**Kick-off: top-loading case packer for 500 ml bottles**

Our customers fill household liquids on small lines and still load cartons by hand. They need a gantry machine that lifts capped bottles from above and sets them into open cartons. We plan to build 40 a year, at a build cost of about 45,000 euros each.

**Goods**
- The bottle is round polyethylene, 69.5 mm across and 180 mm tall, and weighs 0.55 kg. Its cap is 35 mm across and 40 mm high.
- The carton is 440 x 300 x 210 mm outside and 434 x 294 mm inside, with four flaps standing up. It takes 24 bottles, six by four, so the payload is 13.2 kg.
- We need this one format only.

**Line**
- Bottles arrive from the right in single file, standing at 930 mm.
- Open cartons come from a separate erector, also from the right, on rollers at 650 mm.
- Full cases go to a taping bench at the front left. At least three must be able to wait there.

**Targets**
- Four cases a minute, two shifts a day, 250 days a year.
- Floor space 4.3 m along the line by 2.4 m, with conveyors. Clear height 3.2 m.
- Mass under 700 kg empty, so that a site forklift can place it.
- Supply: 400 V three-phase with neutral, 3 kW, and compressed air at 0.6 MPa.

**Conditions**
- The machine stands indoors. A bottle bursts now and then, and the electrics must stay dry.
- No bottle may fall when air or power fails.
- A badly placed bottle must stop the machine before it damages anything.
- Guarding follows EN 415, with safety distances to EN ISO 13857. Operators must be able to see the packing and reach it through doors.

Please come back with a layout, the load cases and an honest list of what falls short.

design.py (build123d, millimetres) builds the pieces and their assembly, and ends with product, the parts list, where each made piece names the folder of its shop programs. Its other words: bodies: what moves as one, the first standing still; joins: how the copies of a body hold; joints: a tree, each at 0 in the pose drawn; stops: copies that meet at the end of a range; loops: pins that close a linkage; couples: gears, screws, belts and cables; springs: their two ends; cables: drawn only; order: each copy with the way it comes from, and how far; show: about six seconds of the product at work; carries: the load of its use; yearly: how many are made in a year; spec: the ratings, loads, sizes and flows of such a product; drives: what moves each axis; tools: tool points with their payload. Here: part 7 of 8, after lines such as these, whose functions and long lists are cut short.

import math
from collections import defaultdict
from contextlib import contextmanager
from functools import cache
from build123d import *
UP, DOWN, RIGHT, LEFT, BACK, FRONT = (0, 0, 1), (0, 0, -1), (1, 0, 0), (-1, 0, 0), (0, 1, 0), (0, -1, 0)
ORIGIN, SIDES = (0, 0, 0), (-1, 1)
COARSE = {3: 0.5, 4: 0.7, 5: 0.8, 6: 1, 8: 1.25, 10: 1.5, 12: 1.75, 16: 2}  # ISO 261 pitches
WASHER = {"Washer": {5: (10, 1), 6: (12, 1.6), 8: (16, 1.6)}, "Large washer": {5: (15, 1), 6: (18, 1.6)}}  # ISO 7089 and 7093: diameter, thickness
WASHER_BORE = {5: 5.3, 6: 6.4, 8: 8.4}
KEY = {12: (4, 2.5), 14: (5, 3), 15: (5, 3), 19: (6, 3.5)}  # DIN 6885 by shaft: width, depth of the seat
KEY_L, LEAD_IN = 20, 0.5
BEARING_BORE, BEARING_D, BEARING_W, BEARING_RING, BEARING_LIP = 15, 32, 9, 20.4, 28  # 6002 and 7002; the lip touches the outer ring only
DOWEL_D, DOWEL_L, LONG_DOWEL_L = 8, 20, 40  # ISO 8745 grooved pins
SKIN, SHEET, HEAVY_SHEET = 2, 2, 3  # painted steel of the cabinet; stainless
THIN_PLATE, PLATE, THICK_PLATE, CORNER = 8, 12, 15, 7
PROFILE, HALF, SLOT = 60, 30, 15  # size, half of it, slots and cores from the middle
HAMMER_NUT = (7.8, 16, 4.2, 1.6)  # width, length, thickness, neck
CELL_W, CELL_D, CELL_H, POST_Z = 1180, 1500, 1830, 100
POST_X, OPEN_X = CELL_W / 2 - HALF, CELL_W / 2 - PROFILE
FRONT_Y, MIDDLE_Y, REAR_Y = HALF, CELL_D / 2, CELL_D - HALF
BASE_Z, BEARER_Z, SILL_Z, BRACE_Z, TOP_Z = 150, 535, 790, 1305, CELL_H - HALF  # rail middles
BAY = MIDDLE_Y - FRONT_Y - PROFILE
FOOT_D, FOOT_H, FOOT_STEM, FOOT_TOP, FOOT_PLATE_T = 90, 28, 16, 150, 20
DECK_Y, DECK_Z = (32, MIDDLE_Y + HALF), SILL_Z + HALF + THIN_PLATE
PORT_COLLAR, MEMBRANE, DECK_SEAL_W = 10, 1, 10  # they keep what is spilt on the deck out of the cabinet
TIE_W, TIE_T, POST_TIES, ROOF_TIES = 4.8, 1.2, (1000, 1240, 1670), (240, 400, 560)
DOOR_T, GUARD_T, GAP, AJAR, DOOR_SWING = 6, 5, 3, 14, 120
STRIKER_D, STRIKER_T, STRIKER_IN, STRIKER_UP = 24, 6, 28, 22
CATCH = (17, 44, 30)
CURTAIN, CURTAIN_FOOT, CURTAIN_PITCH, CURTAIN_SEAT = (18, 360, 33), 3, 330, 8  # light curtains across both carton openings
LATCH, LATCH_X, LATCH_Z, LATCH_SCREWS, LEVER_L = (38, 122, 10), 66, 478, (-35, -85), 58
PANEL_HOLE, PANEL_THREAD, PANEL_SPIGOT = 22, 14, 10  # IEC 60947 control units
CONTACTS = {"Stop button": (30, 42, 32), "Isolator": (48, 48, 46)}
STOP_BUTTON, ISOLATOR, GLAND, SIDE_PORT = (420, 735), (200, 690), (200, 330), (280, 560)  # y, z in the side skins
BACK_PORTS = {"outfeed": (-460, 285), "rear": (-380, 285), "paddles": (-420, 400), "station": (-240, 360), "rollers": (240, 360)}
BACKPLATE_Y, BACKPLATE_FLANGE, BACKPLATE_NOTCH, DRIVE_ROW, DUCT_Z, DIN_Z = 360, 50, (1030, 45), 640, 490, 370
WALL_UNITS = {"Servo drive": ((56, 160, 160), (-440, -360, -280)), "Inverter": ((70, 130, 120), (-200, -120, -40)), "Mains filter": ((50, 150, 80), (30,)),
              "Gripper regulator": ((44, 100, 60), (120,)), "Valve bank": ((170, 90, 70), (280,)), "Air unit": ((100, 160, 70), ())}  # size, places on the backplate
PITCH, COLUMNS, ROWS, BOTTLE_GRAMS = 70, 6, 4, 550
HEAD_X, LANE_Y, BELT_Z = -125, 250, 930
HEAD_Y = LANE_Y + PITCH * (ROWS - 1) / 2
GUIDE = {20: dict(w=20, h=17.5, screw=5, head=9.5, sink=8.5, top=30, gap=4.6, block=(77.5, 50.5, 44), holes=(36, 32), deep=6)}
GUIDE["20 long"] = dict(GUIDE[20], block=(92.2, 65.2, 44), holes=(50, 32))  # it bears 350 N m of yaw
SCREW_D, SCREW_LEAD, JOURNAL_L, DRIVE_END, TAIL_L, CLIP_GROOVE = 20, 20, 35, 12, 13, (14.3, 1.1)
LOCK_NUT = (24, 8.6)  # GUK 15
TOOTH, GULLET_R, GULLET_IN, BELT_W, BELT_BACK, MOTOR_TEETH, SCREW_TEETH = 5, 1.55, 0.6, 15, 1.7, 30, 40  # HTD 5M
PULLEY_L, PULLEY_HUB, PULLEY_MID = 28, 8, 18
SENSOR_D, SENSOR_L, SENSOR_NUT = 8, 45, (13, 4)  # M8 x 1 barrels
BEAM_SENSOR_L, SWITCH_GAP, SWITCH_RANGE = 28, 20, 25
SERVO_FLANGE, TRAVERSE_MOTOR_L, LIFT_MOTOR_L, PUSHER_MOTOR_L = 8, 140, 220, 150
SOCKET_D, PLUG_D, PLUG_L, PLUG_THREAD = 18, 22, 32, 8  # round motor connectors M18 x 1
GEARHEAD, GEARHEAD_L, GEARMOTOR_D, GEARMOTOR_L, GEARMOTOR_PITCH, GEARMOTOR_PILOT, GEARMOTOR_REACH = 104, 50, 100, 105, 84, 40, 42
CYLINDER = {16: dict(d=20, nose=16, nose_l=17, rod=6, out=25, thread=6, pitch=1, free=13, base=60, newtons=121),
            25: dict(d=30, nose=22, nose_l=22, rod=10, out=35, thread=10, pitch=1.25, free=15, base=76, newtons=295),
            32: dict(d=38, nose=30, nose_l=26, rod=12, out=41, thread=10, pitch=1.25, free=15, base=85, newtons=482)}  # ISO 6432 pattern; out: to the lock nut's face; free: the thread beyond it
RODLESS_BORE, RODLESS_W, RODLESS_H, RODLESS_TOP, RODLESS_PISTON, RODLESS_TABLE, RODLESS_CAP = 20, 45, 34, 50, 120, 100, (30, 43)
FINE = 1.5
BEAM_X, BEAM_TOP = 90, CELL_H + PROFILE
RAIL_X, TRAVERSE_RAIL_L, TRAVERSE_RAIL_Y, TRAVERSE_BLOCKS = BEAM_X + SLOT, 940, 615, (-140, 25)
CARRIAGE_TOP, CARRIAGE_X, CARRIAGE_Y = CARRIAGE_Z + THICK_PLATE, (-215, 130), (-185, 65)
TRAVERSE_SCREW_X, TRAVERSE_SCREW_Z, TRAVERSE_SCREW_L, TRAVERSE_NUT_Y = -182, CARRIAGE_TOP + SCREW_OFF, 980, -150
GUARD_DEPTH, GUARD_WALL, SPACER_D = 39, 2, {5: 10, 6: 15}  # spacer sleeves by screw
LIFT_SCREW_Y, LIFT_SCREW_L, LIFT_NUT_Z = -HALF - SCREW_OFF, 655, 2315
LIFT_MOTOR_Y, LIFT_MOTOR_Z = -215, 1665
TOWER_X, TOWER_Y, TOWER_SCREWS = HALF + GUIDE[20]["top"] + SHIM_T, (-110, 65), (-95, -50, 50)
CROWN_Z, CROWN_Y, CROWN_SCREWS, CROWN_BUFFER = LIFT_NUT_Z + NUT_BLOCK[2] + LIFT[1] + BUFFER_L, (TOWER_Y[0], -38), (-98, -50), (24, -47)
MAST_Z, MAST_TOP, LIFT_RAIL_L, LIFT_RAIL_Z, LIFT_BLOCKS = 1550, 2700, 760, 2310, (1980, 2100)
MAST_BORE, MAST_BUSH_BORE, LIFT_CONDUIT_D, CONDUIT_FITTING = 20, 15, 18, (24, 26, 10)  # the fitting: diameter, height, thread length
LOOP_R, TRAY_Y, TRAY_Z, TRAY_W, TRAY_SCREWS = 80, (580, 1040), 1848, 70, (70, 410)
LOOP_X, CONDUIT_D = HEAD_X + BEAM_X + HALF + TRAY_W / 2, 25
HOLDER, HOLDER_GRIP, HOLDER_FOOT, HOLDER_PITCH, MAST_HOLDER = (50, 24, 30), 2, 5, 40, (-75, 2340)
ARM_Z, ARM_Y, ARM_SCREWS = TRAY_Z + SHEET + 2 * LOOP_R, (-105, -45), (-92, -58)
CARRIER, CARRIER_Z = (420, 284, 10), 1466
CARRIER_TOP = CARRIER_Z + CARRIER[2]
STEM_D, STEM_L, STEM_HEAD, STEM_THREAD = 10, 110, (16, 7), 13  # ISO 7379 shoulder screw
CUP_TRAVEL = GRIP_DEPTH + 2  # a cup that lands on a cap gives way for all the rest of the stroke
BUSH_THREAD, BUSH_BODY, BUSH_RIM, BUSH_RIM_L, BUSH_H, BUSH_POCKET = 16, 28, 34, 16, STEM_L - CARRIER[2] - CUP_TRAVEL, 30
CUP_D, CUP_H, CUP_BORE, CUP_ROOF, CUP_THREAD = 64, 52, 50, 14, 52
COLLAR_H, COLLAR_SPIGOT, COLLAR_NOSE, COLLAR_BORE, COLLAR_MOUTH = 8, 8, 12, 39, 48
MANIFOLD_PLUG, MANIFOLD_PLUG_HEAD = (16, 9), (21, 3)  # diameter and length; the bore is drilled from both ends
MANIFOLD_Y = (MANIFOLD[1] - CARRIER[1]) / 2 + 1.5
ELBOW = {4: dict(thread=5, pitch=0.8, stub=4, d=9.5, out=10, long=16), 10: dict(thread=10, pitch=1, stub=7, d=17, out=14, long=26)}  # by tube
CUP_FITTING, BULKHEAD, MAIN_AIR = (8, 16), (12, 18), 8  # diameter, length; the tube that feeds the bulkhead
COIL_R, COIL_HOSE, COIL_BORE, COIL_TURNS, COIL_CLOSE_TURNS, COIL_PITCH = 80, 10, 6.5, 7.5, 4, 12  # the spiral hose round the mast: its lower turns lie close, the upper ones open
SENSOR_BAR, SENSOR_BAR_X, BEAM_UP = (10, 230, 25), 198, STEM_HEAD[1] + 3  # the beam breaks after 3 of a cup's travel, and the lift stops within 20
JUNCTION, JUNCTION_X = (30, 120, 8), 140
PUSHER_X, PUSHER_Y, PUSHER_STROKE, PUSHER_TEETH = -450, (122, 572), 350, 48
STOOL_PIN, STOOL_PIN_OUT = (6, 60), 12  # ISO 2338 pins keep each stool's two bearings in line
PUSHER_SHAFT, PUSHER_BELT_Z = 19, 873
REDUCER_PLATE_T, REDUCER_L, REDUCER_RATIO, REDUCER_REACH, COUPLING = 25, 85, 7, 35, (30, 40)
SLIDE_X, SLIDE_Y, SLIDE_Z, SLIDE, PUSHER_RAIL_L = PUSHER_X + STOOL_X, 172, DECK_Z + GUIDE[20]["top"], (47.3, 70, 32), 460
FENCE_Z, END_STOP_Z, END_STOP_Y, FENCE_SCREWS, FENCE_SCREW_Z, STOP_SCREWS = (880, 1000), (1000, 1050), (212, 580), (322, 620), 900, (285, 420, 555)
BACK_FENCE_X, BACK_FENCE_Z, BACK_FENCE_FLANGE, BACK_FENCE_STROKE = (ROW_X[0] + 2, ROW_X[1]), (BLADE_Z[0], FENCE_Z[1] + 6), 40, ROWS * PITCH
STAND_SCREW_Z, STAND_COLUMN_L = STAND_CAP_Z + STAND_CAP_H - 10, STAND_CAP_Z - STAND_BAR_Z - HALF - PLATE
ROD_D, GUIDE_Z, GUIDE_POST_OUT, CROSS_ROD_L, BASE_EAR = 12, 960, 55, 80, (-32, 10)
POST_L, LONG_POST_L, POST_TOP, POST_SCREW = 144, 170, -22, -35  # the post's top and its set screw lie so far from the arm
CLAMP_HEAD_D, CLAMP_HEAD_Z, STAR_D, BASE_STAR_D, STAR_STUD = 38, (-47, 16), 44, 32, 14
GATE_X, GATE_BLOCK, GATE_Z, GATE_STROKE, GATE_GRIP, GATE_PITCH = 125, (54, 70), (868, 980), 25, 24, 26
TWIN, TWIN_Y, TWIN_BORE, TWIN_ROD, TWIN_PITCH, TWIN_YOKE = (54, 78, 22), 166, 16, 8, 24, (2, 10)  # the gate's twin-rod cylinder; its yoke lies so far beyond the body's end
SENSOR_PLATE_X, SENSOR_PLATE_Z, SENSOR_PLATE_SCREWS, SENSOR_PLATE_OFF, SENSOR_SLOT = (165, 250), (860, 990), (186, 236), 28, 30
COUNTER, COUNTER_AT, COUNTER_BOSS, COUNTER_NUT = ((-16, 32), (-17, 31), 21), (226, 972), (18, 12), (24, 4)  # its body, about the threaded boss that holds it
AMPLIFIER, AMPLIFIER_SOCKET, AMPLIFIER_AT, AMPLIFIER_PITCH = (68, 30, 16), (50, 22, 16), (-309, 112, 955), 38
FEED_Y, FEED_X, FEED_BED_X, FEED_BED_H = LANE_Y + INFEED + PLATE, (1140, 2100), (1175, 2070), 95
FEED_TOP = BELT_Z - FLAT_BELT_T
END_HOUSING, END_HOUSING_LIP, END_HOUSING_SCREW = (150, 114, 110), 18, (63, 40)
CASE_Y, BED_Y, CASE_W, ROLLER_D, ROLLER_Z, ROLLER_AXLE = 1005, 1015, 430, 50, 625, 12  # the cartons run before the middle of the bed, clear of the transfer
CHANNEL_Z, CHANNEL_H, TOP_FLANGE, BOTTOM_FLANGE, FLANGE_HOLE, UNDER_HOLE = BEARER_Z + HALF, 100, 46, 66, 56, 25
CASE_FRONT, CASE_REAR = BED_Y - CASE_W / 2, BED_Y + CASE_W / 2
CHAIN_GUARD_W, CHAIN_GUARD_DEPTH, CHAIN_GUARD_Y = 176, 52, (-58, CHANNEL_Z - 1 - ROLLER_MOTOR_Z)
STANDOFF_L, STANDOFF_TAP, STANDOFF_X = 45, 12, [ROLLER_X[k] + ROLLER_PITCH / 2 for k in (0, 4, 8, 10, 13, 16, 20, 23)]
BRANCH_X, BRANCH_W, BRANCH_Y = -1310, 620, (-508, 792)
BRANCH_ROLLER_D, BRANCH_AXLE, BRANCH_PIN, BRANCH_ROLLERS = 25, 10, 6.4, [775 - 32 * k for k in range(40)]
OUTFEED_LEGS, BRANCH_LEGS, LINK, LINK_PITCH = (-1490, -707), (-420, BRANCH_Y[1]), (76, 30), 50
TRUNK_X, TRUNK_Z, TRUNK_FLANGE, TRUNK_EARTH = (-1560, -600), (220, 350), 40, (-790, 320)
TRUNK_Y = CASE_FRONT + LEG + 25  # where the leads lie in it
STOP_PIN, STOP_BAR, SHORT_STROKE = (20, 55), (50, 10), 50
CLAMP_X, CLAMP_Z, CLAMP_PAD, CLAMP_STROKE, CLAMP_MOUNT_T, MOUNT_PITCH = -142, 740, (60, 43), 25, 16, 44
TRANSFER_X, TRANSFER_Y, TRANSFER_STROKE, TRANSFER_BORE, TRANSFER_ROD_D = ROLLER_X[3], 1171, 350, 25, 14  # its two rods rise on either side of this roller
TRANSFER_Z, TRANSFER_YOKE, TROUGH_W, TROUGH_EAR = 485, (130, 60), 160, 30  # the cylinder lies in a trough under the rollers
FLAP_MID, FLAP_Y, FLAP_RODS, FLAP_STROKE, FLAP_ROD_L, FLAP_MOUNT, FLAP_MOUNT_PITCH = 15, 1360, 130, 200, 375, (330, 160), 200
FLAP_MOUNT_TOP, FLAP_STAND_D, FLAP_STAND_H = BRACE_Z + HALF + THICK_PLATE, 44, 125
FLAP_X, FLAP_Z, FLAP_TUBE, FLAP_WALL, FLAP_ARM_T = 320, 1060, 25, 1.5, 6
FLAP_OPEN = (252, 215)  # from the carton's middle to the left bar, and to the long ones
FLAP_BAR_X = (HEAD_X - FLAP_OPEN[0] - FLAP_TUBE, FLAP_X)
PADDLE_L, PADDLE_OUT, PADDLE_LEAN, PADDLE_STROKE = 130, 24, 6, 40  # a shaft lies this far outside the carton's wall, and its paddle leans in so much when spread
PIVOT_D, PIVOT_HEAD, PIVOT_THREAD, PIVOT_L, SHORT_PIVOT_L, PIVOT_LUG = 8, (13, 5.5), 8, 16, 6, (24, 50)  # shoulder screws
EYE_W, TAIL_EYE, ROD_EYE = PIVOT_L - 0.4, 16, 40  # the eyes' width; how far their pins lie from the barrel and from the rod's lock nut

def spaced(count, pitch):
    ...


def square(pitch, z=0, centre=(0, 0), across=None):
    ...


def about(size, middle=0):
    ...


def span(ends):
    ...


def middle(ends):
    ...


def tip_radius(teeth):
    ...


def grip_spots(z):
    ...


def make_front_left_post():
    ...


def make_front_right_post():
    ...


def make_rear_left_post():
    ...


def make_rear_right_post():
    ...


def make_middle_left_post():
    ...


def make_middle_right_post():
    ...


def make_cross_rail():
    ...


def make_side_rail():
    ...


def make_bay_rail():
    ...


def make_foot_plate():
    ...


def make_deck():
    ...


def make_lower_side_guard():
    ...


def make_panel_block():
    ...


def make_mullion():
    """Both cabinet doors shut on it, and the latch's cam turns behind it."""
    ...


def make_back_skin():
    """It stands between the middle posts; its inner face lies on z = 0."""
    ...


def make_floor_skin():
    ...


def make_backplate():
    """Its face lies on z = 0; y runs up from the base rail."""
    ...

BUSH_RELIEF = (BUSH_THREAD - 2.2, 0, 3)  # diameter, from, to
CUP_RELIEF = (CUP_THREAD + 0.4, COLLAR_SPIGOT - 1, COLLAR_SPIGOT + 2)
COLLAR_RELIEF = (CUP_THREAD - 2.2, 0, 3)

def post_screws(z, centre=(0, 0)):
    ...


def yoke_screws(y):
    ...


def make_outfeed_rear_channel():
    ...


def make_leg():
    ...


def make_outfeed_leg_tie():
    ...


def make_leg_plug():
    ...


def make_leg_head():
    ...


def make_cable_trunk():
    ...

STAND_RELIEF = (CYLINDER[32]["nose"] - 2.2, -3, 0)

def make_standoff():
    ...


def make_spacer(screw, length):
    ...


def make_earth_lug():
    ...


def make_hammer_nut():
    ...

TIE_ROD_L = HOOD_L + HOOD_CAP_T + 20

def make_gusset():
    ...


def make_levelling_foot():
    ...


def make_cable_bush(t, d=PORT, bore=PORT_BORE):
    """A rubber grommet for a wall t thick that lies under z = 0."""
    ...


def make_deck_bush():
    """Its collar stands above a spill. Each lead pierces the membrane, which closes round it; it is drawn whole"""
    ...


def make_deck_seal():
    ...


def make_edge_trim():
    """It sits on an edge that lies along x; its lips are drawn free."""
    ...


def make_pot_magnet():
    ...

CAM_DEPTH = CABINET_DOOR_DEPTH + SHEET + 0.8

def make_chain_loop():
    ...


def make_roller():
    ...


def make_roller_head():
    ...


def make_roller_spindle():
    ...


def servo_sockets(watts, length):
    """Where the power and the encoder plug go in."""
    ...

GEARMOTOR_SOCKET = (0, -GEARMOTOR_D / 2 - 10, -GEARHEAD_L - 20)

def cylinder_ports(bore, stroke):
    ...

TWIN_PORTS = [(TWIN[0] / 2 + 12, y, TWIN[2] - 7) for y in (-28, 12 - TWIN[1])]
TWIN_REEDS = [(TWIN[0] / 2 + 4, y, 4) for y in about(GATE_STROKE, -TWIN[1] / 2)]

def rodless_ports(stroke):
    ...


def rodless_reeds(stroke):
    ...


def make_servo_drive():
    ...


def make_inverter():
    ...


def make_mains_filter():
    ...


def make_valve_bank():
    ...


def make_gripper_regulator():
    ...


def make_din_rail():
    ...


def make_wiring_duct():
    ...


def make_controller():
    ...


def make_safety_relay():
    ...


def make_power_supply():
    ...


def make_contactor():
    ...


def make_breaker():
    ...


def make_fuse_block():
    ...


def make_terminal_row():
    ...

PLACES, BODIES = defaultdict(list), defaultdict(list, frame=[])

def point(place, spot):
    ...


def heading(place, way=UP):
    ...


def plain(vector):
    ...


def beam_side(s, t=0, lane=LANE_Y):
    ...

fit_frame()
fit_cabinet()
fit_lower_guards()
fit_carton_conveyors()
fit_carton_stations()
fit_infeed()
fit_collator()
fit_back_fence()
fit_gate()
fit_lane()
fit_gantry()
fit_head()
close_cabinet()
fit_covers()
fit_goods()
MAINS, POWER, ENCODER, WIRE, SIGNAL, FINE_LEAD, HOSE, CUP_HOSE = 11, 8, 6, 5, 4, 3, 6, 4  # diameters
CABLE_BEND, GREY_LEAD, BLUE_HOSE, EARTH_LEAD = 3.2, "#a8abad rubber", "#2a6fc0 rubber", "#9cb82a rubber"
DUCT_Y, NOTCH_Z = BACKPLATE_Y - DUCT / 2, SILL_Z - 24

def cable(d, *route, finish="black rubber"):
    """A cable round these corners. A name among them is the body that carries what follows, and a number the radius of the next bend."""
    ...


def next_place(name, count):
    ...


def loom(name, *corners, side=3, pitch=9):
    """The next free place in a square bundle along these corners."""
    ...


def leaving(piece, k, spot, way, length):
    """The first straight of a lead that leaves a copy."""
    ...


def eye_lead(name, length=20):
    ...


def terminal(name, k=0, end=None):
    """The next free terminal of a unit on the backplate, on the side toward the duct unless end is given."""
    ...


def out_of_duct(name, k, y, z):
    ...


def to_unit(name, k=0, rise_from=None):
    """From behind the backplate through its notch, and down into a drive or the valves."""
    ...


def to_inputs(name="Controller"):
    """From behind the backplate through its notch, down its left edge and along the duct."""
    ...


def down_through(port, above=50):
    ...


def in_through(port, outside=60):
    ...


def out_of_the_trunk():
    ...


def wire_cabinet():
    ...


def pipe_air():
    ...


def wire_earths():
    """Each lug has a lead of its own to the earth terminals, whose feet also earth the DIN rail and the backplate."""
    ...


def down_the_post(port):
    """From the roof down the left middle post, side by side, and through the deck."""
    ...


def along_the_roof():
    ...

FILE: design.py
def rolling_loop(lay=Vector()):
    """From the holder on the carriage to the holder on the tray, this far off the conduit's middle."""
    high, low = Vector(LOOP_X + lay.X, 0, ARM_Z + HOLDER[2] / 2 + lay.Z), Vector(LOOP_X + lay.X, 0, TRAY_Z + SHEET + HOLDER[2] / 2 - lay.Z)
    start, end = HEAD_Y + middle(ARM_Y) + HOLDER[1] / 2, TRAY_Y[0] + SLOT + HOLDER[1] / 2
    turn, radius = end + 20 + LOOP_R + lay.Z, LOOP_R + lay.Z - 1
    return [high + (0, start, 0), radius, high + (0, turn, 0), radius, low + (0, turn, 0), "frame", low + (0, end, 0)]


def off_the_carriage(port):
    """Through the conduit, and round the front of the roof."""
    first, *loop, last = rolling_loop(Vector(7, 0, 0).rotate(Axis.Y, 60 * next_place("conduit", 6)))
    over = last + (0, 0, BEAM_TOP + 5 - TRAY_Z)
    return [first - (0, 70, 0), *loop, last, last - (0, 100, 0), over - (0, 300, 0), (over.X, FRONT_Y, over.Z), *along_the_roof(), *down_the_post(port)]


def standing_loop(y=0):
    """From the fitting on the mast's cap to the holder on the tower."""
    axis, x, top, radius = Vector(HEAD_X, HEAD_Y + y, 0), TOWER_X + PLATE + HOLDER[2] / 2, MAST_TOP + 120, 57
    return [axis + (0, 0, MAST_TOP + PLATE + CONDUIT_FITTING[1]), "carriage", radius, axis + (0, 0, top), radius, axis + (x, MAST_HOLDER[0], top),
            axis + (x, MAST_HOLDER[0], MAST_HOLDER[1] + HOLDER[1] / 2)]


def up_the_mast(y, port):
    """From under the head's bridge up inside the mast, and through the lift's conduit."""
    loop = standing_loop(y)
    return [(HEAD_X, HEAD_Y + y, CARRIER_TOP + 5), *loop, loop[-1] - (0, 0, 90), (LOOP_X + y, HEAD_Y - 150, ARM_Z + 110), *off_the_carriage(port)]


def wire_gantry():
    for d, socket, bulge in zip((POWER, ENCODER), servo_sockets(750, LIFT_MOTOR_L), (36, 45)):
        plug = point(PLACES["Lift motor"][0], socket)
        x, y = plug.X + bulge, plug.Y
        cable(d, "carriage", plug, (x - 10, y, plug.Z), 90, (x, y, LIFT_MOTOR_Z - 45), (x - 25, y - 35, LIFT_MOTOR_Z + 80), (x - 50, y - 35, CELL_H), (x - 50, y - 35, CARRIAGE_TOP),
              *off_the_carriage("gantry"), *to_unit("Servo drive", 1))
    for k, d in enumerate((POWER, ENCODER)):
        (plug, out), end, y = leaving("Motor plug", k, (0, 0, PLUG_L - PLUG_THREAD), UP, 28), along_the_roof()[-1], ROOF_TIES[0] - 42
        cable(d, plug, out, out - (70, 0, 0), (end.X + 90, y, end.Z), (end.X, y, end.Z), end, *down_the_post("gantry"), *to_unit("Servo drive", 0))
    side = TOWER_X + PLATE + 45
    for k, rear in enumerate((TOWER_Y[1] + 25, CROWN_BUFFER[1])):
        plug, out = leaving("Limit switch", k, (0, 0, SENSOR_L), UP, 30)
        round_the_tower = [(out.X, HEAD_Y + rear, out.Z)] * (k == 0) + [(HEAD_X + side, HEAD_Y + rear, out.Z), (HEAD_X + side, HEAD_Y - 140, ARM_Z + 70)]
        cable(SIGNAL, "carriage", plug, out, *round_the_tower, *off_the_carriage("signals"), *to_inputs(), finish=GREY_LEAD)
    cable(SIGNAL, *leaving("Limit switch", 2, (0, 0, SENSOR_L), UP, 80), *along_the_roof(), *down_the_post("signals"), *to_inputs(), finish=GREY_LEAD)
    (plug, out), z = leaving("Limit switch", 3, (0, 0, SENSOR_L), UP, 200), CELL_H + 12
    round_the_rear = [(HEAD_X - 200, REAR_Y - PROFILE, out.Z), (HEAD_X - 280, REAR_Y, z), (-POST_X, REAR_Y, z), (-POST_X, MIDDLE_Y + 130, z)]
    cable(SIGNAL, plug, out, *round_the_rear, *down_the_post("signals"), *to_inputs(), finish=GREY_LEAD)


def wire_head():
    top, long, deep = Vector(HEAD_X, HEAD_Y, CARRIER_TOP), ELBOW[4]["long"], ELBOW[4]["out"]
    for port in range(COLUMNS * ROWS):
        row = (0, 2, 3, 1)[port % ROWS]
        k = row * COLUMNS + port // ROWS
        (plug, out), (socket, above) = leaving("Cup elbow", port, (long, 0, deep), RIGHT, 22), leaving("Cup fitting", k, (0, 0, CUP_FITTING[1]), UP, CUP_TRAVEL + 16 + 5 * row)
        lane = [(above.X, HEAD_Y + MANIFOLD_Y, above.Z)] * (row > 0)
        cable(CUP_HOSE, "head", plug, out, *lane, above, f"cup {k + 1}", socket)
    (plug, out), (size, xs) = leaving("Bulkhead elbow", 0, (0, 0, -BULKHEAD[1]), DOWN, 110), WALL_UNITS["Gripper regulator"]
    outlet, front = xs[0] - size[0] / 2, HEAD_Y + LIFT_MOTOR_Y - 35
    x = outlet - 35
    cable(MAIN_AIR, "carriage", plug, out, (HEAD_X + 25, front, CELL_H), (HEAD_X + 25, front, CARRIAGE_TOP), *off_the_carriage("gantry"),
          (x, BACKPLATE_Y + 70, NOTCH_Z), (x, DUCT_Y, NOTCH_Z), (x, DUCT_Y, DRIVE_ROW), (outlet, DUCT_Y, DRIVE_ROW))
    cable(WIRE, "head", top + (JUNCTION_X - JUNCTION[0] / 2, 4, 5), *up_the_mast(4, "gantry"), *to_inputs(), finish=GREY_LEAD)
    over = SENSOR_BAR[2] + 11
    for k, y in enumerate(spaced(ROWS, 14)):
        for piece, x, between in (("Beam sender", JUNCTION_X - 7, [(-160, y, over), (-80, y, 18), (70, y, 18), (105, y, over)]), ("Beam receiver", JUNCTION_X + 7, [])):
            plug = point(PLACES[piece][k], (0, 0, BEAM_SENSOR_L - 3)) + (0, 0, SENSOR_D / 2)
            cable(FINE_LEAD, "head", plug, *[(plug.X, lane, CARRIER_TOP + over) for lane in (plug.Y, HEAD_Y + y)], *[top + spot for spot in between + [(x, y, over), (x, y, JUNCTION[2] + 4)]])


def cylinder_lines(piece, k, bore, stroke):
    """Diameter and first straight of a cylinder's two hoses and of its two reed switches' leads."""
    reeds = [(-bore / 2 - 7, 0, z) for z in (-30, 30 - CYLINDER[bore]["base"] - stroke)]
    return ([(HOSE, leaving(piece, k, spot, RIGHT, 26 + 8 * n)) for n, spot in enumerate(cylinder_ports(bore, stroke))]
            + [(FINE_LEAD, leaving(piece, k, spot, LEFT, 16 + 5 * n)) for n, spot in enumerate(reeds)])


def rodless_lines(piece, stroke):
    return [(d, leaving(piece, 0, spot, RIGHT, length + 5 * n)) for d, spots, length in ((HOSE, rodless_ports(stroke), 26), (FINE_LEAD, rodless_reeds(stroke), 14)) for n, spot in enumerate(spots)]


def field_line(d, *route, finish=None):
    cable(d, *route, *(to_unit("Valve bank", 0, DUCT_Z) if d == HOSE else to_inputs()), finish=finish or ("black rubber" if d == HOSE else GREY_LEAD))


def wire_deck():
    for d, socket, out in zip((POWER, ENCODER), servo_sockets(400, PUSHER_MOTOR_L), (30, 40)):
        plug, clear = leaving("Pusher motor", 0, socket, RIGHT, out)
        cable(d, plug, clear, (clear.X, clear.Y, END_STOP_Z[0]), *down_through("pusher"), *to_unit("Servo drive", 2))

    def from_the_front(port, d):
        *way, under = down_through(port, 40)
        return [*way, under, *(to_unit("Valve bank")[1:] if d == HOSE else to_inputs()[2:])]

    for d, spots, length in ((HOSE, TWIN_PORTS, 22), (FINE_LEAD, TWIN_REEDS, 14)):
        for spot in spots:
            cable(d, *leaving("Gate cylinder", 0, spot, RIGHT, length), *from_the_front("gate", d))
    cable(SIGNAL, *leaving("Bottle counter", 0, (0, 0, COUNTER_BOSS[1]), UP, 16), *from_the_front("gate", SIGNAL), finish=GREY_LEAD)
    wide, high, deep = AMPLIFIER_SOCKET
    plug, out = leaving("Amplifier socket", 0, (wide / 4, -high / 2, deep / 2), FRONT, 50)
    cable(SIGNAL, plug, out, *from_the_front("row", SIGNAL))
    plug, out = eye_lead("row")
    socket, before = leaving("Amplifier socket", 0, (-wide / 2, 0, deep / 2), LEFT, 26)
    cable(SIGNAL, plug, out, (before.X, before.Y, out.Z), before, socket, finish=GREY_LEAD)
    for d, start in rodless_lines("Fence cylinder", BACK_FENCE_STROKE):
        field_line(d, *start, *down_through("fence"))

    (y, z), side = SIDE_PORT, CELL_W / 2
    plug, out = leaving("Gearmotor", 1, GEARMOTOR_SOCKET, FRONT, 50)
    x, under = terminal("Inverter")
    cable(POWER, plug, 40, out + (0, 0, -32), 80, out + (-120, 0, 5), (side + 60, y - 6, z), (side - 60, y - 6, z), (side - 120, y - 12, z - 25), (x, y - 12, z - 25), (x, y - 12, under))
    below, behind = DECK_Z - 12, beam_side(1, GUARD_DEPTH + 35)
    (plug, out), (x, under) = leaving("Gearmotor", 2, GEARMOTOR_SOCKET, FRONT, 40), terminal("Inverter", 2)
    cable(POWER, plug, out, (out.X - 50, behind + 8, below), (side + 70, behind + 8, below), (side + 70, y, z + 10), (side - 60, y, z + 10), (side - 120, y - 2, z - 25), (x, y - 2, z - 25), (x, y - 2, under))
    plug, out = eye_lead("queue")
    inside = FEED_TOP - FEED_BED_H + 4  # its lead runs in the feed conveyor's bed, under the belt's return
    cable(SIGNAL, plug, out, (out.X, out.Y, below), (out.X, behind, below), (out.X - 80, behind, inside), (FEED_BED_X[0], behind, inside), (FEED_X[0], behind, below), (side + 60, behind, below),
          (side + 60, y + 7, z), (OPEN_X - 20, y + 7, z), (OPEN_X - 20, DUCT_Y - 18, DUCT_Z), *out_of_duct("Controller", 0, DUCT_Y - 18, DUCT_Z), finish=GREY_LEAD)

    inside, z = 6 - OPEN_X, TOP_Z + 22
    plug, out = leaving("Door switch", 0, (-7, -CATCH[1] / 2, 20), FRONT, 35)
    routes = [[plug, out, (inside + 20, out.Y, out.Z), (inside + 20, out.Y, CELL_H + 25)]]
    for k in (1, 2):
        plug, out = leaving("Door switch", k, (SLOT - DOOR_T - STRIKER_T - CATCH[0], 0, 15), LEFT, 35)
        routes.append([plug, out, (out.X, out.Y, z - 5 * k), (inside, out.Y, z - 5 * k), (inside, MIDDLE_Y - 150, z - 5 * k)])
    for route in routes:
        cable(SIGNAL, *route, *down_the_post("signals"), *to_inputs("Safety relay"), finish=GREY_LEAD)


def wire_conveyors():
    z = middle(TRUNK_Z)

    def into_the_trunk():
        return loom("trunk", (BRANCH_X, CASE_REAR + 110, TRANSFER_Z - 50), (BRANCH_X, CASE_REAR + 110, z), (BRANCH_X, TRUNK_Y, z)) + out_of_the_trunk()

    for d, (plug, out) in rodless_lines("Transfer cylinder", TRANSFER_STROKE):
        field_line(d, plug, out, (out.X, CASE_REAR + 90, out.Z), *into_the_trunk())
    plug, out = eye_lead("transfer")
    centre, radius = out + (305, 14, 88), 40  # its spare length stands in a loop
    spare = [out + (50, 10, 55), out + (215, 10, 40), *[centre + Vector(-radius, angle / 20, 0).rotate(Axis.Y, angle) for angle in range(40, 300, 50)], centre + (-45, 16, -25)]
    field_line(SIGNAL, plug, out, *spare, spare[-1] + (10, 0, -120), *into_the_trunk(), finish="black rubber")
    plug, out = eye_lead("outfeed stop")
    field_line(SIGNAL, plug, out, (out.X, CASE_REAR + 110, out.Z), *into_the_trunk())
    (plug, out), x, under = eye_lead("branch stop"), BRANCH_X + BRANCH_W / 2 - FLANGE_HOLE, CHANNEL_Z - 8
    field_line(SIGNAL, plug, out, (out.X, out.Y, under), (x, BRANCH_LEGS[0] - PROFILE, under), (x, TRUNK_Y + 35, under), (x, TRUNK_Y + 35, z), (x + 120, TRUNK_Y, z), *out_of_the_trunk())
    for k, (s, port) in enumerate(zip(SIDES, ("rear", "rollers"))):
        for piece, end in (("Curtain sender", FRONT), ("Curtain receiver", BACK)):
            (plug, out), x = leaving(piece, k, Vector(end) * CURTAIN[1] / 2 + (0, 0, 10), end, 15), s * (OPEN_X - 20)
            cable(SIGNAL, plug, out, (x, out.Y, out.Z), (x, out.Y, BACK_PORTS[port][1]), *in_through(port), *to_inputs("Safety relay"), finish=GREY_LEAD)
    x, z = BACK_PORTS["station"]
    for d, (plug, out) in cylinder_lines("Carton cylinder", 0, 25, SHORT_STROKE) + cylinder_lines("Clamp cylinder", 0, 16, CLAMP_STROKE):
        beside = [out + (40, 0, 0)] if out.Z > plug.Z + 1 else []
        last = [out, *beside][-1]
        field_line(d, plug, out, *beside, (last.X, last.Y, z), *in_through("station"))
    plug, out = eye_lead("station", 40)
    field_line(SIGNAL, plug, out, (out.X, out.Y, z + 140), (x, MIDDLE_Y + 90, z + 70), *in_through("station"))
    plug, out = leaving("Gearmotor", 0, GEARMOTOR_SOCKET, FRONT, 50)
    cable(POWER, plug, out, *in_through("rollers"), *to_unit("Inverter", 1, DUCT_Z))
    x, z = BACK_PORTS["rear"]
    y, over = REAR_Y - 8, FLAP_MOUNT_TOP + 25
    for d, (plug, out) in cylinder_lines("Flap cylinder", 0, 32, FLAP_STROKE):
        run = loom("brace", (-170, y, over), (-280, y, BRACE_Z + 42), (90 - OPEN_X, y, BRACE_Z + 42), (30 - OPEN_X, FLAP_Y + 50, BRACE_Z + 42), (30 - OPEN_X, FLAP_Y + 50, z), pitch=7)
        field_line(d, plug, out, (out.X, out.Y, over), *[(out.X, y, over)] * (d == HOSE), *run, *in_through("rear"), finish=GREY_LEAD)
    (plug, out), y = leaving("Door switch", 3, (-7, -CATCH[1] / 2, 20), FRONT, 35), REAR_Y - PROFILE
    cable(SIGNAL, plug, out, (out.X, y, out.Z), (out.X, y, BACK_PORTS["rollers"][1]), *in_through("rollers"), *to_inputs("Safety relay"), finish=GREY_LEAD)


def wire_paddles():
    """The lines of both cylinders follow the frame to its left rear corner, and leave it in a loop that takes up its stroke."""
    (left, right), (front, rear), low = about(span(FLAP_BAR_X) + 30, middle(FLAP_BAR_X)), about(2 * (FLAP_OPEN[1] + FLAP_TUBE + 15), CASE_Y), BACK_PORTS["paddles"][1]
    z, x, top = FLAP_Z + FLAP_TUBE - 7, 55 - OPEN_X, FLAP_Z + FLAP_STROKE / 2
    for k, corners in enumerate(([(HEAD_X - 80, front, z), (left, front, z)], [(right, CASE_Y + 140, z), (right, rear, z)])):
        place = PLACES["Paddle cylinder"][k]
        for d, (plug, out) in cylinder_lines("Paddle cylinder", k, 25, PADDLE_STROKE):
            past = point(place, (-24, 0, -CYLINDER[25]["base"] - PADDLE_STROKE - 3 * TAIL_EYE))
            start = [plug, out] if d == HOSE else [plug, past, past + heading(place, RIGHT) * 75]
            *along, leave, rise, crest, down = loom("flap frame", *corners, (left, rear, z), (x, rear + 30, z), (x, FLAP_Y, top), (x, FLAP_Y + 20, low), pitch=6.5)
            field_line(d, "flap frame", *start, *along, leave, rise, "frame", crest, down, *in_through("paddles"), finish=GREY_LEAD)


cable(CONDUIT_D, "carriage", *rolling_loop())  # a closed cable carrier that bends to a radius of 75, without its links
cable(LIFT_CONDUIT_D, "head", *standing_loop())  # likewise, to a radius of 55
wire_cabinet()
pipe_air()
wire_earths()
wire_gantry()
wire_head()
wire_deck()
wire_conveyors()
wire_paddles()


# ======== Pieces

ALU, EXTRUDED, STAINLESS, ACETAL = "aluminium 6061-T6", "aluminium 6063-T6", "stainless steel 304", "acetal (POM)"
ANODISED, GREY = "anodised aluminium", "#6f7478 paint"
MADE = [
    (EXTRUDED, ANODISED, "Front left post, Front right post, Rear left post, Rear right post, Middle left post, Middle right post, Cross rail, Side rail, Bay rail, Gantry beam, Mast, "
                         "Infeed beam, Stand column, Stand bar, Manifold, Front guide bar, Front guide stiffener, Rear guide bar, Liner cage"),
    (EXTRUDED, GREY, "Motor hood"),
    (ALU, ANODISED, "Foot plate, Deck, Panel block, Traverse drive plate, Traverse tail plate, Bearing housing, Nut block, Carriage plate, Hanger, Lift motor plate, Bearing shelf, Crown plate, "
                    "Tower tie, Tower, Mast cap, Mast flange, Head bridge, Head cheek, Carrier plate, Gripper bush, Sensor bar, Stool plate, Stool leg, Pusher slide, Pusher post, Roller plate, "
                    "End roller, Snub roller, Infeed front plate, Infeed rear plate, Jack block, Stand shoe, Stand plate, Gate block, Sensor plate, Roller motor plate, Stop bar, Clamp mount, "
                    "Transfer yoke, Flap mount, Gripper cup, End stop, Stop pin, Thrust bar, Reducer plate, Fence post, Tail roller plate, Tail jack block, Cylinder stand, "
                    "Feed front plate, Take up plate"),
    (ALU, GREY, "Feed rear plate, Coupling housing"),
    (ALU, "black paint", "Stand cap, Push rod"),
    (STAINLESS, "stainless steel", "Corner plate, Cable tray, Cable arm, Cup spring, Pusher blade, Collating table, Side fence, Beam bracket, Guide post, Guide arm, "
                                   "Station front channel, Station rear channel, Outfeed front channel, Outfeed rear channel, Branch right channel, Branch left channel, Link plate, Leg, "
                                   "Outfeed chain cover, Station chain cover, Outfeed leg tie, Branch leg tie, Leg plug, Leg head, Cable trunk, Carton guide, Flap arm, Flap long bar, Flap cross bar, "
                                   "Screw cover, Lift shim, Back fence, Outfeed stop, Branch stop, Pivot lug, End paddle shaft, Side paddle shaft, End paddle, Side paddle, Paddle crank, Paddle lever, "
                                   "End tie bar, Side tie bar, Long guide post, Feed bed, End housing, Feed belt guard, Infeed belt guard, Nip guard, Nip sleeve, Chain guard, Sensor upright, "
                                   "Transfer mount, Transfer plate, Transfer rod, Eye bracket"),
    ("steel C45", "blackened steel", "Pusher shaft, Idler shaft, Roller axle, Drive drum"),
    ("hardened shaft steel", "ground steel", "Flap rod"),
    ("mild steel S235", "zinc steel", "Traverse nut strip, Lift nut strip"),
    ("steel DC01", GREY, "Left cabinet door, Right cabinet door, Mullion, Left skin, Right skin, Back skin, Floor skin"),
    ("galvanised steel DX51D", "zinc steel", "Backplate"),
    ("acrylic", "clear", "Front door, Side door, Rear door, Upper rear guard, Lower rear guard, Side guard, Lower side guard, Lane guard, Drum cover"),
    (ACETAL, "#d9d9d0 plastic", "Cup collar, Blade facing, Stop facing, Lower stop facing, Gate finger, Clamp pad, Paddle bearing"),
    (ACETAL, "black plastic", "Hood cap"),
    ("HDPE", "#0c9447 plastic", "Rear guide, Front guide strip, Crossing guide"),
    (ACETAL, "#0c9447 plastic", "Deflector"),
    ("HDPE", "white plastic", "Entry guide, Feed guide"),
    ("PA12", "#6f7478 plastic", "Traverse belt guard"),
    ("rubber NBR", "black rubber", "Cup liner"),
]
PIECES = {name: {"folder": name.lower().replace(" ", "_"), "material": material, "finish": finish} for material, finish, names in MADE for name in names.split(", ")}


def threads(d, spots, length, way=UP, male=False, pitch=None):
    return [{"male": male, "d": d, "pitch": pitch or COARSE[d], "from": plain(spot), "to": plain(Vector(spot) + Vector(way) * length)} for spot in spots]


def bought(name, material, finish, grams, tapped=None, **more):
    """Enters the pieces of one bought article; grams and tapped go by piece."""
    for piece, mass in grams.items():
        PIECES[piece] = {"bought": name, "material": material, "finish": finish, "grams": mass, **more}
        if tapped and piece in tapped:
            PIECES[piece]["threads"] = tapped[piece]


def article(piece, name, material, finish, grams, tapped=None, **more):
    bought(name, material, finish, {piece: grams}, tapped and {piece: tapped}, **more)


PIECES["Carrier plate"]["threads"] = threads(BUSH_THREAD, grip_spots(0), CARRIER[2], pitch=FINE)
PIECES["Gripper bush"]["threads"] = threads(BUSH_THREAD, [(0, 0, CARRIER[2])], CARRIER[2] - BUSH_RELIEF[2], DOWN, True, FINE)
PIECES["Gripper cup"]["threads"] = threads(CUP_THREAD, [ORIGIN], CUP_RELIEF[1], pitch=FINE)
PIECES["Cup collar"]["threads"] = threads(CUP_THREAD, [(0, 0, COLLAR_SPIGOT)], COLLAR_SPIGOT - COLLAR_RELIEF[2], DOWN, True, FINE)
PIECES["Flap mount"]["threads"] = threads(CYLINDER[32]["nose"], [ORIGIN], THICK_PLATE, pitch=FINE)
PIECES["Cylinder stand"]["threads"] = threads(CYLINDER[32]["nose"], [(0, 0, -THICK_PLATE)], THICK_PLATE + STAND_RELIEF[1], UP, True, FINE)

STANDARDS = {"Cap screw": "ISO4762", "Button screw": "ISO7380", "Sunk screw": "ISO10642", "Hex bolt": "ISO4017", "Set screw": "ISO4026", "Nut": "ISO4032",
             "Washer": "ISO7089", "Clinch nut": "CLINCH", "Stud": "STUD"}
for piece in PLACES:
    kind, _, size = piece.rpartition(" M")
    if kind in STANDARDS:
        PIECES[piece] = {"bought": f"{STANDARDS[kind]} M{size}", "finish": "zinc steel"}
PIECES["Stool pin"] = {"bought": "ISO2338 {}x{}".format(*STOOL_PIN)}
PIECES["Tie rod"] = {"bought": f"ROD M5x{TIE_ROD_L}"}
PIECES["Bearing inner"] = PIECES["Bearing outer"] = {"bought": "BEARING 6002"}

STEEL, BRIGHT, BLACK, NYLON = "steel", "ground steel", "black plastic", "PA6-GF30"
article("Hammer nut", "hammer nut for profile 30, slot 8, M6, steel", "mild steel", "zinc steel", 3.2, threads(6, [(0, 0, -HAMMER_NUT[2])], sum(HAMMER_NUT[2:])))
for d, grams in ((5, 1.2), (6, 2.8)):
    article(f"Large washer M{d}", "large washer ISO 7093 M{}, {} x {}".format(d, *WASHER["Large washer"][d]), STEEL, "zinc steel", grams)
article("Standoff", f"spacer bolt, 10 across flats, {STANDOFF_L} long, tapped M6 at both ends", STEEL, "zinc steel", 25, threads(6, [ORIGIN, (0, 0, STANDOFF_L - STANDOFF_TAP)], STANDOFF_TAP))
for d, length in ((5, GUARD_DEPTH - SHEET), (5, CHAIN_GUARD_DEPTH - SHEET), (5, END_HOUSING[2] - SHEET), (6, SENSOR_PLATE_OFF)):
    article(f"Spacer M{d}x{length}", f"spacer sleeve {SPACER_D[d]} x {WASHER_BORE[d]}, {length} long", "aluminium 6061", "aluminium", round(0.0021 * (SPACER_D[d] ** 2 - WASHER_BORE[d] ** 2) * length))
article("Earth lug", "bare cable lug DIN 46234, 6-2.5", "copper", "nickel", 1.2)
article("Sensor nut", "sensor lock nut M8 x 1", "brass", "nickel", 3, threads(SENSOR_D, [ORIGIN], SENSOR_NUT[1], pitch=1))
article("Panel nut", "panel lock nut M22 x 1.5", "PA6", BLACK, 2, threads(PANEL_HOLE, [ORIGIN], 6, pitch=FINE))
for piece, length, grams in (("Dowel", DOWEL_L, 7.8), ("Long dowel", LONG_DOWEL_L, 15.6)):
    article(piece, f"grooved pin ISO 8745, {DOWEL_D} x {length}, grooved over half its length", STEEL, BRIGHT, grams)
article("Gusset", "die-cast corner bracket 58 x 58 x 28 for slot 8", "aluminium A380", "grey aluminium", 75)
article("Levelling foot", "levelling foot M16 x 120, pad 90, 15 kN", STEEL, BLACK, 330, threads(FOOT_STEM, [(0, 0, FOOT_TOP)], FOOT_TOP - FOOT_H - 10, DOWN, True))
article("End cap", "end cap for profile 60 x 60", "PA6", BLACK, 16)
article("Hood seal", "rubber edge ring for tube 125", "rubber", "black rubber", 18)
article("Slot cover", f"cover strip for slot 8, {STAND_COLUMN_L} long", "PP", BLACK, 8)
article("Mains plug", "mains plug IEC 60309, 400 V 16 A, five poles", "PA6", "#c8281e plastic", 170)
article("Edge trim", "self-gripping edge trim for 2 mm sheet", "rubber", "black rubber", 70)
for piece in ("Post tie", "Roof tie"):
    article(piece, "cable tie 4.8 x 370, nylon, 220 N", "PA66", BLACK, 2, flexible=True)
for piece, d in (("Conduit holder", CONDUIT_D), ("Lift conduit holder", LIFT_CONDUIT_D)):
    article(piece, f"end holder with strain relief, of the closed cable carrier {d}", "PA6", BLACK, 15)
article("Conduit fitting", f"end fitting M20 x 1.5 with strain relief, of the closed cable carrier {LIFT_CONDUIT_D}", "PA6", BLACK, 10, threads(MAST_BORE, [ORIGIN], CONDUIT_FITTING[2], DOWN, True, FINE))
article("Deck bush", "rubber membrane grommet 40 with collar, for several leads and 8 mm plate, IP65", "rubber", "black rubber", 12)
article("Deck seal", f"self-adhesive EPDM sealing strip {DECK_SEAL_W} x {THIN_PLATE}, {BAY} long", "rubber", "light grey rubber", 55)
article("Mast bush", "rubber grommet 20 for 12 mm plate", "rubber", "black rubber", 3)
article("Skin bush", "rubber grommet 40 for 2 mm sheet", "rubber", "black rubber", 5)
bought("surface hinge 50 x 50 with a stop at 120 degrees", "zinc", "black paint", {"Hinge frame leaf": 55, "Hinge door leaf": 45})
article("Bow handle", "bow handle, counterbored for M6 at 120", NYLON, BLACK, 70)
article("Striker", "magnet striker disc 24, M5", STEEL, "grey steel", 20, threads(5, [ORIGIN], STRIKER_T))
article("Switch actuator", "coded magnet 24 for the safety switch, with an M5 insert", "PA6", "#b4b6b4 plastic", 10, threads(5, [ORIGIN], STRIKER_T))
article("Door catch", "magnetic door catch for slot 8, 40 N", "PA6", "#b4b6b4 plastic", 45)
article("Door switch", "coded magnetic safety switch, two channels, 24 V", "PA6", "#b4b6b4 plastic", 55)
article("Recessed pull", "snap-in recessed pull 56 x 122", "ABS", BLACK, 25)
article("Pot magnet", "pot magnet 20, M4, 40 N", STEEL, "zinc steel", 42, threads(4, [ORIGIN], 10))
bought("cabinet lever latch with detent and key lock", "zinc", "chrome", {"Latch case": 190, "Latch lever": 130}, {"Latch case": threads(4, [(0, y, 0) for y in LATCH_SCREWS], 6), "Latch lever": threads(5, [(0, 0, -CAM_DEPTH - 2.8)], 13)})
article("Latch cam", "flat cam 52 for an 8 mm square spindle", STEEL, "zinc steel", 27)
for piece, shaft, grams in (("Key 4", DRIVE_END, 2.4), ("Key 5", BEARING_BORE, 3.7), ("Key 6", PUSHER_SHAFT, 5.3)):
    article(piece, f"parallel key DIN 6885 A {KEY[shaft][0]} x {KEY[shaft][0]} x {KEY_L}", "steel C45", BRIGHT, grams)

for kind, size, length, per_metre, runner in (("Traverse", 20, TRAVERSE_RAIL_L, 2.21, 300), ("Lift", 20, LIFT_RAIL_L, 2.21, 300), ("Pusher", "20 long", PUSHER_RAIL_L, 2.21, 390)):
    guide = GUIDE[size]
    bought(f"profile rail and carriage {size}, rail {length} mm", "bearing steel", BRIGHT, {kind + " rail": round(per_metre * length), kind + " block": runner},
           {kind + " block": threads(guide["screw"], square(guide["holes"][0], guide["top"], across=guide["holes"][1]), guide["deep"], DOWN)})
for kind, length in (("Traverse", TRAVERSE_SCREW_L), ("Lift", LIFT_SCREW_L)):
    bought(f"ball screw and nut 20 x 20, thread {length} long, ends machined to order, 11.1 kN", "bearing steel", BRIGHT, {kind + " screw": round(2.4 * length), kind + " nut": 382},
           {kind + " screw": threads(BEARING_BORE, [(0, 0, -JOURNAL_L)], JOURNAL_L - 2 * BEARING_W + 1, UP, True, 1)})
bought("angular contact ball bearing 7002, sealed, 15 x 32 x 9", "bearing steel", BRIGHT, {"Thrust inner": 10, "Thrust outer": 20})
article("Lock nut", "self-locking bearing nut GUK, M15 x 1", STEEL, "zinc steel", 15, threads(BEARING_BORE, [ORIGIN], LOCK_NUT[1], pitch=1))
article("Circlip", "external circlip DIN 471, 15 x 1", "spring steel", "blackened steel", 0.7, flexible=True)
article("Buffer", "urethane buffer 20 x 30 with M6 stud", "TPU", "black rubber", 16, threads(6, [ORIGIN], 8, DOWN, True))
for piece, teeth, bore, grams in (("Motor pulley", MOTOR_TEETH, 19, 85), ("Screw pulley", SCREW_TEETH, DRIVE_END, 185), ("Pusher pulley", PUSHER_TEETH, PUSHER_SHAFT, 300),
                                  ("Idler pulley", PUSHER_TEETH, PUSHER_SHAFT, 300), ("Infeed pulley", MOTOR_TEETH, BEARING_BORE, 93)):
    article(piece, f"timing pulley HTD 5M, {teeth} teeth, 15 mm belt, bore {bore}, keyway", "aluminium 6061", "aluminium", grams, threads(5, [(bore / 2 + 1, 0, PULLEY_MID)], tip_radius(teeth) - bore / 2 - 3, RIGHT))
for piece, length in (("Traverse belt", 675), ("Lift belt", 465), ("Pusher belt", 1140), ("Drum belt", 400), ("Feed drum belt", 800)):
    article(piece, f"timing belt round-tooth 5 mm, 15 wide, endless, {length} long, {length // TOOTH} teeth", "rubber", "black rubber", round(0.06 * length), flexible=True)
for piece, finish in (("Pusher pulley", "#f0e6e2 paint"), ("Idler pulley", GREY), ("Pusher belt", "white rubber")):
    PIECES[piece]["finish"] = finish
article("Belt clamp", "toothed clamp plate HTD 5M for 15 mm", "aluminium 6061", "aluminium", 17)
article("Infeed belt", "PVC conveyor belt 80 x 2 with a hinged splice", "rubber", "#17935a rubber", 730, flexible=True)
article("Feed belt", "white PVC conveyor belt 80 x 2 with a hinged splice", "rubber", "white rubber", 400, flexible=True)
article("Chain loop", "roller chain 08B, 30 links, riveted endless", STEEL, "dark grey steel", 260)
article("Drive chain", "roller chain 08B, 48 links, riveted endless", STEEL, "dark grey steel", 420)
article("Drive sprocket", "sprocket 08B, 14 teeth, bore 15, keyway", "steel C45", "blackened steel", 290, threads(5, [(9, 0, 5)], 11, RIGHT))
bought(f"conveyor roller 50 x {CASE_W - 2 * HEAVY_SHEET} with ball bearings and a double sprocket 08B", STEEL, "zinc steel", {"Roller": 680, "Roller head": 130, "Roller spindle": 335},
       {"Roller spindle": threads(8, [(0, 0, HEAVY_SHEET), (0, 0, CASE_W - HEAVY_SHEET - 18)], 18)})
PIECES["Roller head"].update(material="PA6", finish=BLACK)
bought(f"conveyor roller {BRANCH_ROLLER_D} x {BRANCH_W - 2 * HEAVY_SHEET} with ball bearings", STEEL, "zinc steel", {"Branch roller": 540, "Branch spindle": 375, "Plain spindle": 385},
       {"Branch spindle": threads(6, [(0, 0, HEAVY_SHEET), (0, 0, BRANCH_W - HEAVY_SHEET - 18)], 18)})
article("Ball bush", "linear ball bush with square flange LMK20L", "bearing steel", BRIGHT, 260)
article("Bracket base", "guide rail bracket base for a 12 mm post", NYLON, BLACK, 70, threads(6, [(0, 0, GUIDE_POST_OUT + ROD_D / 2)], 10))
article("Bracket head", "guide rail cross clamp head 12 x 12", NYLON, BLACK, 80, threads(8, [(0, 0, ROD_D / 2)], 10) + threads(6, [(0, ROD_D / 2, POST_SCREW)], 12, BACK))
article("Star knob", "star knob 44 with stud M8 x 14", NYLON, BLACK, 28, threads(8, [ORIGIN], STAR_STUD, UP, True))
article("Base knob", "star knob 32 with stud M6 x 14", NYLON, BLACK, 14, threads(6, [ORIGIN], STAR_STUD, UP, True))
MOTOR = "#3c403e paint"
bought("AC servo motor 750 W, 230 V, 2.4 N m, 3000 rpm, absolute encoder", STEEL, MOTOR, {"Traverse motor": 2100, "Traverse rotor": 700},
       {"Traverse motor": threads(SOCKET_D, servo_sockets(750, TRAVERSE_MOTOR_L), PLUG_THREAD + 2, LEFT, True, 1)})
article("Motor plug", "keyed round plug M18 x 1 of a servo lead", "zinc", "nickel", 35, threads(SOCKET_D, [ORIGIN], PLUG_THREAD, DOWN, pitch=1))
bought("AC servo motor 750 W, 230 V, 2.4 N m, 3000 rpm, absolute encoder, 24 V brake 2.4 N m", STEEL, MOTOR, {"Lift motor": 3100, "Lift rotor": 750})
bought("AC servo motor 400 W, 230 V, 1.27 N m, 3000 rpm, absolute encoder", STEEL, "black paint", {"Pusher motor": 1250, "Pusher rotor": 350})
bought(f"planetary reducer 60, {REDUCER_RATIO}:1, with clamp hub", STEEL, "aluminium", {"Reducer case": 600, "Reducer output": 330, "Reducer input": 170})
article("Jaw coupling", "jaw coupling 30 x 40 with clamp hubs, bores 14, 12.5 N m rated, 25 N m peak", "aluminium 6061", "aluminium", 55)
bought("brushless gear motor 200 W, 230 V, 30:1, 100 rpm, 17 N m", "aluminium A380", "black paint", {"Gearmotor": 3900, "Gearmotor shaft": 400}, {"Gearmotor": threads(8, square(GEARMOTOR_PITCH), 16, DOWN)})
for piece in ("Traverse rotor", "Lift rotor", "Pusher rotor", "Gearmotor shaft"):
    PIECES[piece].update(material=STEEL, finish=BRIGHT)
for kind, bore, stroke, barrel, rod in (("Clamp", 16, CLAMP_STROKE, 80, 25), ("Carton", 25, SHORT_STROKE, 200, 90), ("Flap", 32, FLAP_STROKE, 400, 220)):
    sizes, fittings = CYLINDER[bore], "pilot check and throttle" if kind == "Flap" else "throttle"
    bought(f"round air cylinder {bore} x {stroke}, cushioned, with {fittings} fittings and reed switches", STAINLESS, "stainless steel", {kind + " cylinder": barrel, kind + " piston": rod},
           {kind + " cylinder": threads(sizes["nose"], [ORIGIN], sizes["nose_l"], UP, True, FINE), kind + " piston": threads(sizes["thread"], [(0, 0, sizes["out"])], sizes["free"], UP, True, sizes["pitch"])})
for kind, bore, stroke, barrel, carriage in (("Fence", RODLESS_BORE, BACK_FENCE_STROKE, 1300, 350), ("Transfer", TRANSFER_BORE, TRANSFER_STROKE, 1550, 400)):
    bought(f"rodless air cylinder {bore} x {stroke} with slide guide, throttle fittings and reed switches", "aluminium 6061", ANODISED, {kind + " cylinder": barrel, kind + " carriage": carriage},
           {kind + " carriage": threads(6, post_screws(RODLESS_TOP), 14, DOWN)})
bought(f"twin-rod air cylinder, two bores of {TWIN_BORE} x {GATE_STROKE}, with throttle fittings and reed switches", "aluminium 6061", ANODISED, {"Gate cylinder": 190, "Gate piston": 80},
       {"Gate piston": threads(4, yoke_screws(TWIN_YOKE[0]), span(TWIN_YOKE), BACK)})
PIECES["Gate piston"].update(material=STEEL, finish=BRIGHT)
bought(f"round air cylinder 25 x {PADDLE_STROKE} with tail eye and plain nose, cushioned, with throttle fittings and reed switches", STAINLESS, "stainless steel", {"Paddle cylinder": 210, "Paddle piston": 85},
       {"Paddle piston": PIECES["Carton piston"]["threads"]})
article("Rod eye", f"rod eye M10 x 1.25 with a plain bearing of {PIVOT_D}", STEEL, "zinc steel", 90, threads(CYLINDER[25]["thread"], [ORIGIN], ROD_EYE / 2, pitch=CYLINDER[25]["pitch"]))
for piece, length, grams in (("Pivot screw", PIVOT_L, 14), ("Short pivot screw", SHORT_PIVOT_L, 10)):
    article(piece, f"shoulder screw, hardened and ground, {PIVOT_D} x {length}, M6", STEEL, BRIGHT, grams, threads(6, [ORIGIN], PIVOT_THREAD, DOWN, True))
article("Cup fitting", "straight push-in fitting M5 for 4 mm tube", "brass", "nickel", 4, threads(ELBOW[4]["thread"], [ORIGIN], ELBOW[4]["stub"], DOWN, True))
article("Gripper stem", f"shoulder screw ISO 7379, {STEM_D} x {STEM_L}, M8", STAINLESS, "stainless steel", 82, threads(8, [(0, 0, -STEM_L)], STEM_THREAD, DOWN, True))
for piece, tube, grams in (("Cup elbow", 4, 5), ("Inlet elbow", COIL_HOSE, 20)):
    sizes = ELBOW[tube]
    article(piece, f"swivel push-in elbow M{sizes['thread']} for {tube} mm tube", "brass", "nickel", grams, threads(sizes["thread"], [ORIGIN], sizes["stub"], DOWN, True, sizes["pitch"]))
article("Bulkhead elbow", f"push-in bulkhead elbow M{BULKHEAD[0]} x 1 from {MAIN_AIR} to {COIL_HOSE} mm tube", "brass", "nickel", 28, threads(BULKHEAD[0], [ORIGIN], BULKHEAD[1], DOWN, True, 1))
article("Spiral hose", f"polyurethane spiral air hose {COIL_HOSE} x {COIL_BORE}, coils of {2 * COIL_R}, with straight tails, 1 MPa", "TPU", "#ff5436 plastic", 220, tube=COIL_HOSE)
article("Manifold plug", "screw plug M16 x 1.5 with seal", "brass", "nickel", 20, threads(MANIFOLD_PLUG[0], [ORIGIN], MANIFOLD_PLUG[1], DOWN, True, FINE))
article("Limit switch", f"photoelectric proximity sensor M8 with background suppression at {SWITCH_RANGE}, 24 V", "brass", "nickel", 16, threads(SENSOR_D, [ORIGIN], SENSOR_L, UP, True, 1))
for piece, name in (("Photo eye", "diffuse photoelectric sensor"), ("Beam sender", "through-beam sensor with side lead, sender"), ("Beam receiver", "through-beam sensor with side lead, receiver")):
    article(piece, name + " M8, 24 V", "brass", "nickel", 10, threads(SENSOR_D, [ORIGIN], BEAM_SENSOR_L, UP, True, 1))
article("Junction box", "sensor junction box with eight M8 sockets", "PA6", BLACK, 60)
article("Bottle counter", "photoelectric counting sensor with background suppression, 24 V", "ABS", BLACK, 55,
        threads(COUNTER_BOSS[0], [ORIGIN], COUNTER_BOSS[1], UP, True, 1))  # it sees each belly, and not the notch between two
article("Counter nut", "sensor lock nut M18 x 1", "brass", "nickel", 8, threads(COUNTER_BOSS[0], [ORIGIN], COUNTER_NUT[1], pitch=1))
for piece in ("Curtain sender", "Curtain receiver"):
    article(piece, f"safety light {piece.lower()}, type 4, 14 mm resolution, 24 V", "aluminium 6061", "yellow paint", 300)
bought("plug-in sensor amplifier with display and socket, 24 V", "ABS", BLACK, {"Sensor amplifier": 35, "Amplifier socket": 20})
PIECES["Amplifier socket"]["finish"] = "#27406e plastic"
for piece, name, finish, grams in (("Stop button", "emergency stop button 22, head 60, two NC contacts", "#d8202c plastic", 50), ("Isolator", "rotary isolator switch 22, four poles, 400 V 20 A", BLACK, 40),
                                   ("Cable gland", "cable gland M22 for 10 to 14 mm", "light grey plastic", 14)):
    article(piece, name, "PA6", finish, grams, threads(PANEL_HOLE, [ORIGIN], PANEL_THREAD, DOWN, True, FINE))
for piece, grams in zip(CONTACTS, (40, 110)):
    article(piece + " contacts", PIECES[piece]["bought"], "PA6", "light grey plastic", grams)
for piece, name, finish, grams in (
        ("Touch panel", "touch panel 7 inch in its case, 24 V 8 W", "dark grey", 900), ("Servo drive", "servo drive 750 W, 230 V, 5 A, 15 A peak, safe torque off, brake output", "dark grey", 1400),
        ("Inverter", "inverter 200 W, 230 V, 1.6 A, 3 A peak", "dark grey", 800), ("Mains filter", "mains filter, three phases and neutral, 400 V 16 A", "light grey", 800),
        ("Valve bank", "bank of eight solenoid valves, 24 V 1.5 W each, two on 0.3 MPa regulator plates", "light grey", 1350), ("Gripper regulator", "air regulator 0.2 MPa with gauge, back flow and pilot check valve", "light grey", 260),
        ("Air unit", "air filter and regulator 0.6 MPa with dump valve and pressure switch, 24 V", "light grey", 850), ("Controller", "programmable controller, 40 inputs, 24 outputs, three servo axes, 24 V", "dark grey", 650),
        ("Safety relay", "configurable safety relay, eight two-channel inputs with gating, instant and delayed contacts, 24 V", "yellow", 550), ("Power supply", "DIN rail power supply 230 V to 24 V 10 A", "light grey", 1000),
        ("Contactor", "contactor, four poles, 400 V 18 A, coil 24 V", "light grey", 380), ("Breaker", "circuit breaker, three poles, C16", "white", 360),
        ("Fuse block", "electronic fuse, four channels of 2 A, 24 V", "light grey", 170),
        ("Terminal row", "row of twenty terminals with earth terminals, 4 mm2", "light grey", 300), ("Wiring duct", "slotted wiring duct 60 x 60 with lid", "grey", 600)):
    article(piece, name, "PC-ABS V0", finish + " plastic", grams)
article("DIN rail", "DIN rail 35 x 7.5, EN 60715", STEEL, "zinc steel", 350)
article("Bottle", "filled and capped bottle, 500 ml", "HDPE", "white plastic", BOTTLE_GRAMS, prop=True)
bought("slotted carton 434 x 294 x 204 inside", "card", "#a97c4f card", {"Carton": 330, "Long flap": 36, "Short flap": 24}, prop=True)


def mouth(piece, tube):
    return plain(point(PLACES[piece][0], (ELBOW[tube]["long"] - 2, 0, ELBOW[tube]["out"])))


def copies(piece, shape):
    return [place * shape for place in PLACES[piece]]


if __name__ == "__main__":
    assembly = Compound(children=[
        *copies("Front left post", make_front_left_post()),  # Front left post
        *copies("Foot plate", make_foot_plate()),  # Foot plate
        *copies("Levelling foot", make_levelling_foot()),  # Levelling foot
        *copies("Front right post", make_front_right_post()),  # Front right post
        *copies("Rear left post", make_rear_left_post()),  # Rear left post
        *copies("Rear right post", make_rear_right_post()),  # Rear right post
        *copies("Side rail", make_side_rail()),  # Side rail
        *copies("Middle left post", make_middle_left_post()),  # Middle left post
        *copies("Gusset", make_gusset()),  # Gusset
        *copies("Hammer nut", make_hammer_nut()),  # Hammer nut
        *copies("Bay rail", make_bay_rail()),  # Bay rail
        *copies("Middle right post", make_middle_right_post()),  # Middle right post
        *copies("Cross rail", make_cross_rail()),  # Cross rail
        *copies("Mullion", make_mullion()),  # Mullion
        *copies("Pot magnet", make_pot_magnet()),  # Pot magnet
        *copies("Floor skin", make_floor_skin()),  # Floor skin
        *copies("Earth lug", make_earth_lug()),  # Earth lug
        *copies("Back skin", make_back_skin()),  # Back skin
        *copies("Skin bush", make_cable_bush(SKIN)),  # Skin bush
        *copies("Backplate", make_backplate()),  # Backplate
        *copies("Edge trim", make_edge_trim()),  # Edge trim
        *copies("Servo drive", make_servo_drive()),  # Servo drive
        *copies("Inverter", make_inverter()),  # Inverter
        *copies("Mains filter", make_mains_filter()),  # Mains filter
        *copies("Gripper regulator", make_gripper_regulator()),  # Gripper regulator
        *copies("Valve bank", make_valve_bank()),  # Valve bank
        *copies("Wiring duct", make_wiring_duct()),  # Wiring duct
        *copies("DIN rail", make_din_rail()),  # DIN rail
        *copies("Controller", make_controller()),  # Controller
        *copies("Safety relay", make_safety_relay()),  # Safety relay
        *copies("Power supply", make_power_supply()),  # Power supply
        *copies("Contactor", make_contactor()),  # Contactor
        *copies("Breaker", make_breaker()),  # Breaker
        *copies("Fuse block", make_fuse_block()),  # Fuse block
        *copies("Terminal row", make_terminal_row()),  # Terminal row
        *copies("Deck", make_deck()),  # Deck
        *copies("Deck bush", make_deck_bush()),  # Deck bush
        *copies("Deck seal", make_deck_seal()),  # Deck seal
        *copies("Panel block", make_panel_block()),  # Panel block
        *copies("Lower side guard", make_lower_side_guard()),  # Lower side guard
        *copies("Outfeed leg tie", make_outfeed_leg_tie()),  # Outfeed leg tie
        *copies("Leg", make_leg()),  # Leg
        *copies("Leg plug", make_leg_plug()),  # Leg plug
        *copies("Leg head", make_leg_head()),  # Leg head
        *copies("Cable trunk", make_cable_trunk()),  # Cable trunk
        *copies("Outfeed rear channel", make_outfeed_rear_channel()),  # Outfeed rear channel
        *copies("Roller spindle", make_roller_spindle()),  # Roller spindle
        *copies("Roller", make_roller()),  # Roller
        *copies("Roller head", make_roller_head()),  # Roller head
        *copies("Chain loop", make_chain_loop()),  # Chain loop
        *copies("Standoff", make_standoff()),  # Standoff
        *copies("Spacer M5x37", make_spacer(5, GUARD_DEPTH - SHEET)),  # Spacer M5x37
        *copies("Spacer M5x50", make_spacer(5, CHAIN_GUARD_DEPTH - SHEET)),  # Spacer M5x50
        *copies("Spacer M5x108", make_spacer(5, END_HOUSING[2] - SHEET)),  # Spacer M5x108
        *copies("Spacer M6x28", make_spacer(6, SENSOR_PLATE_OFF)),  # Spacer M6x28
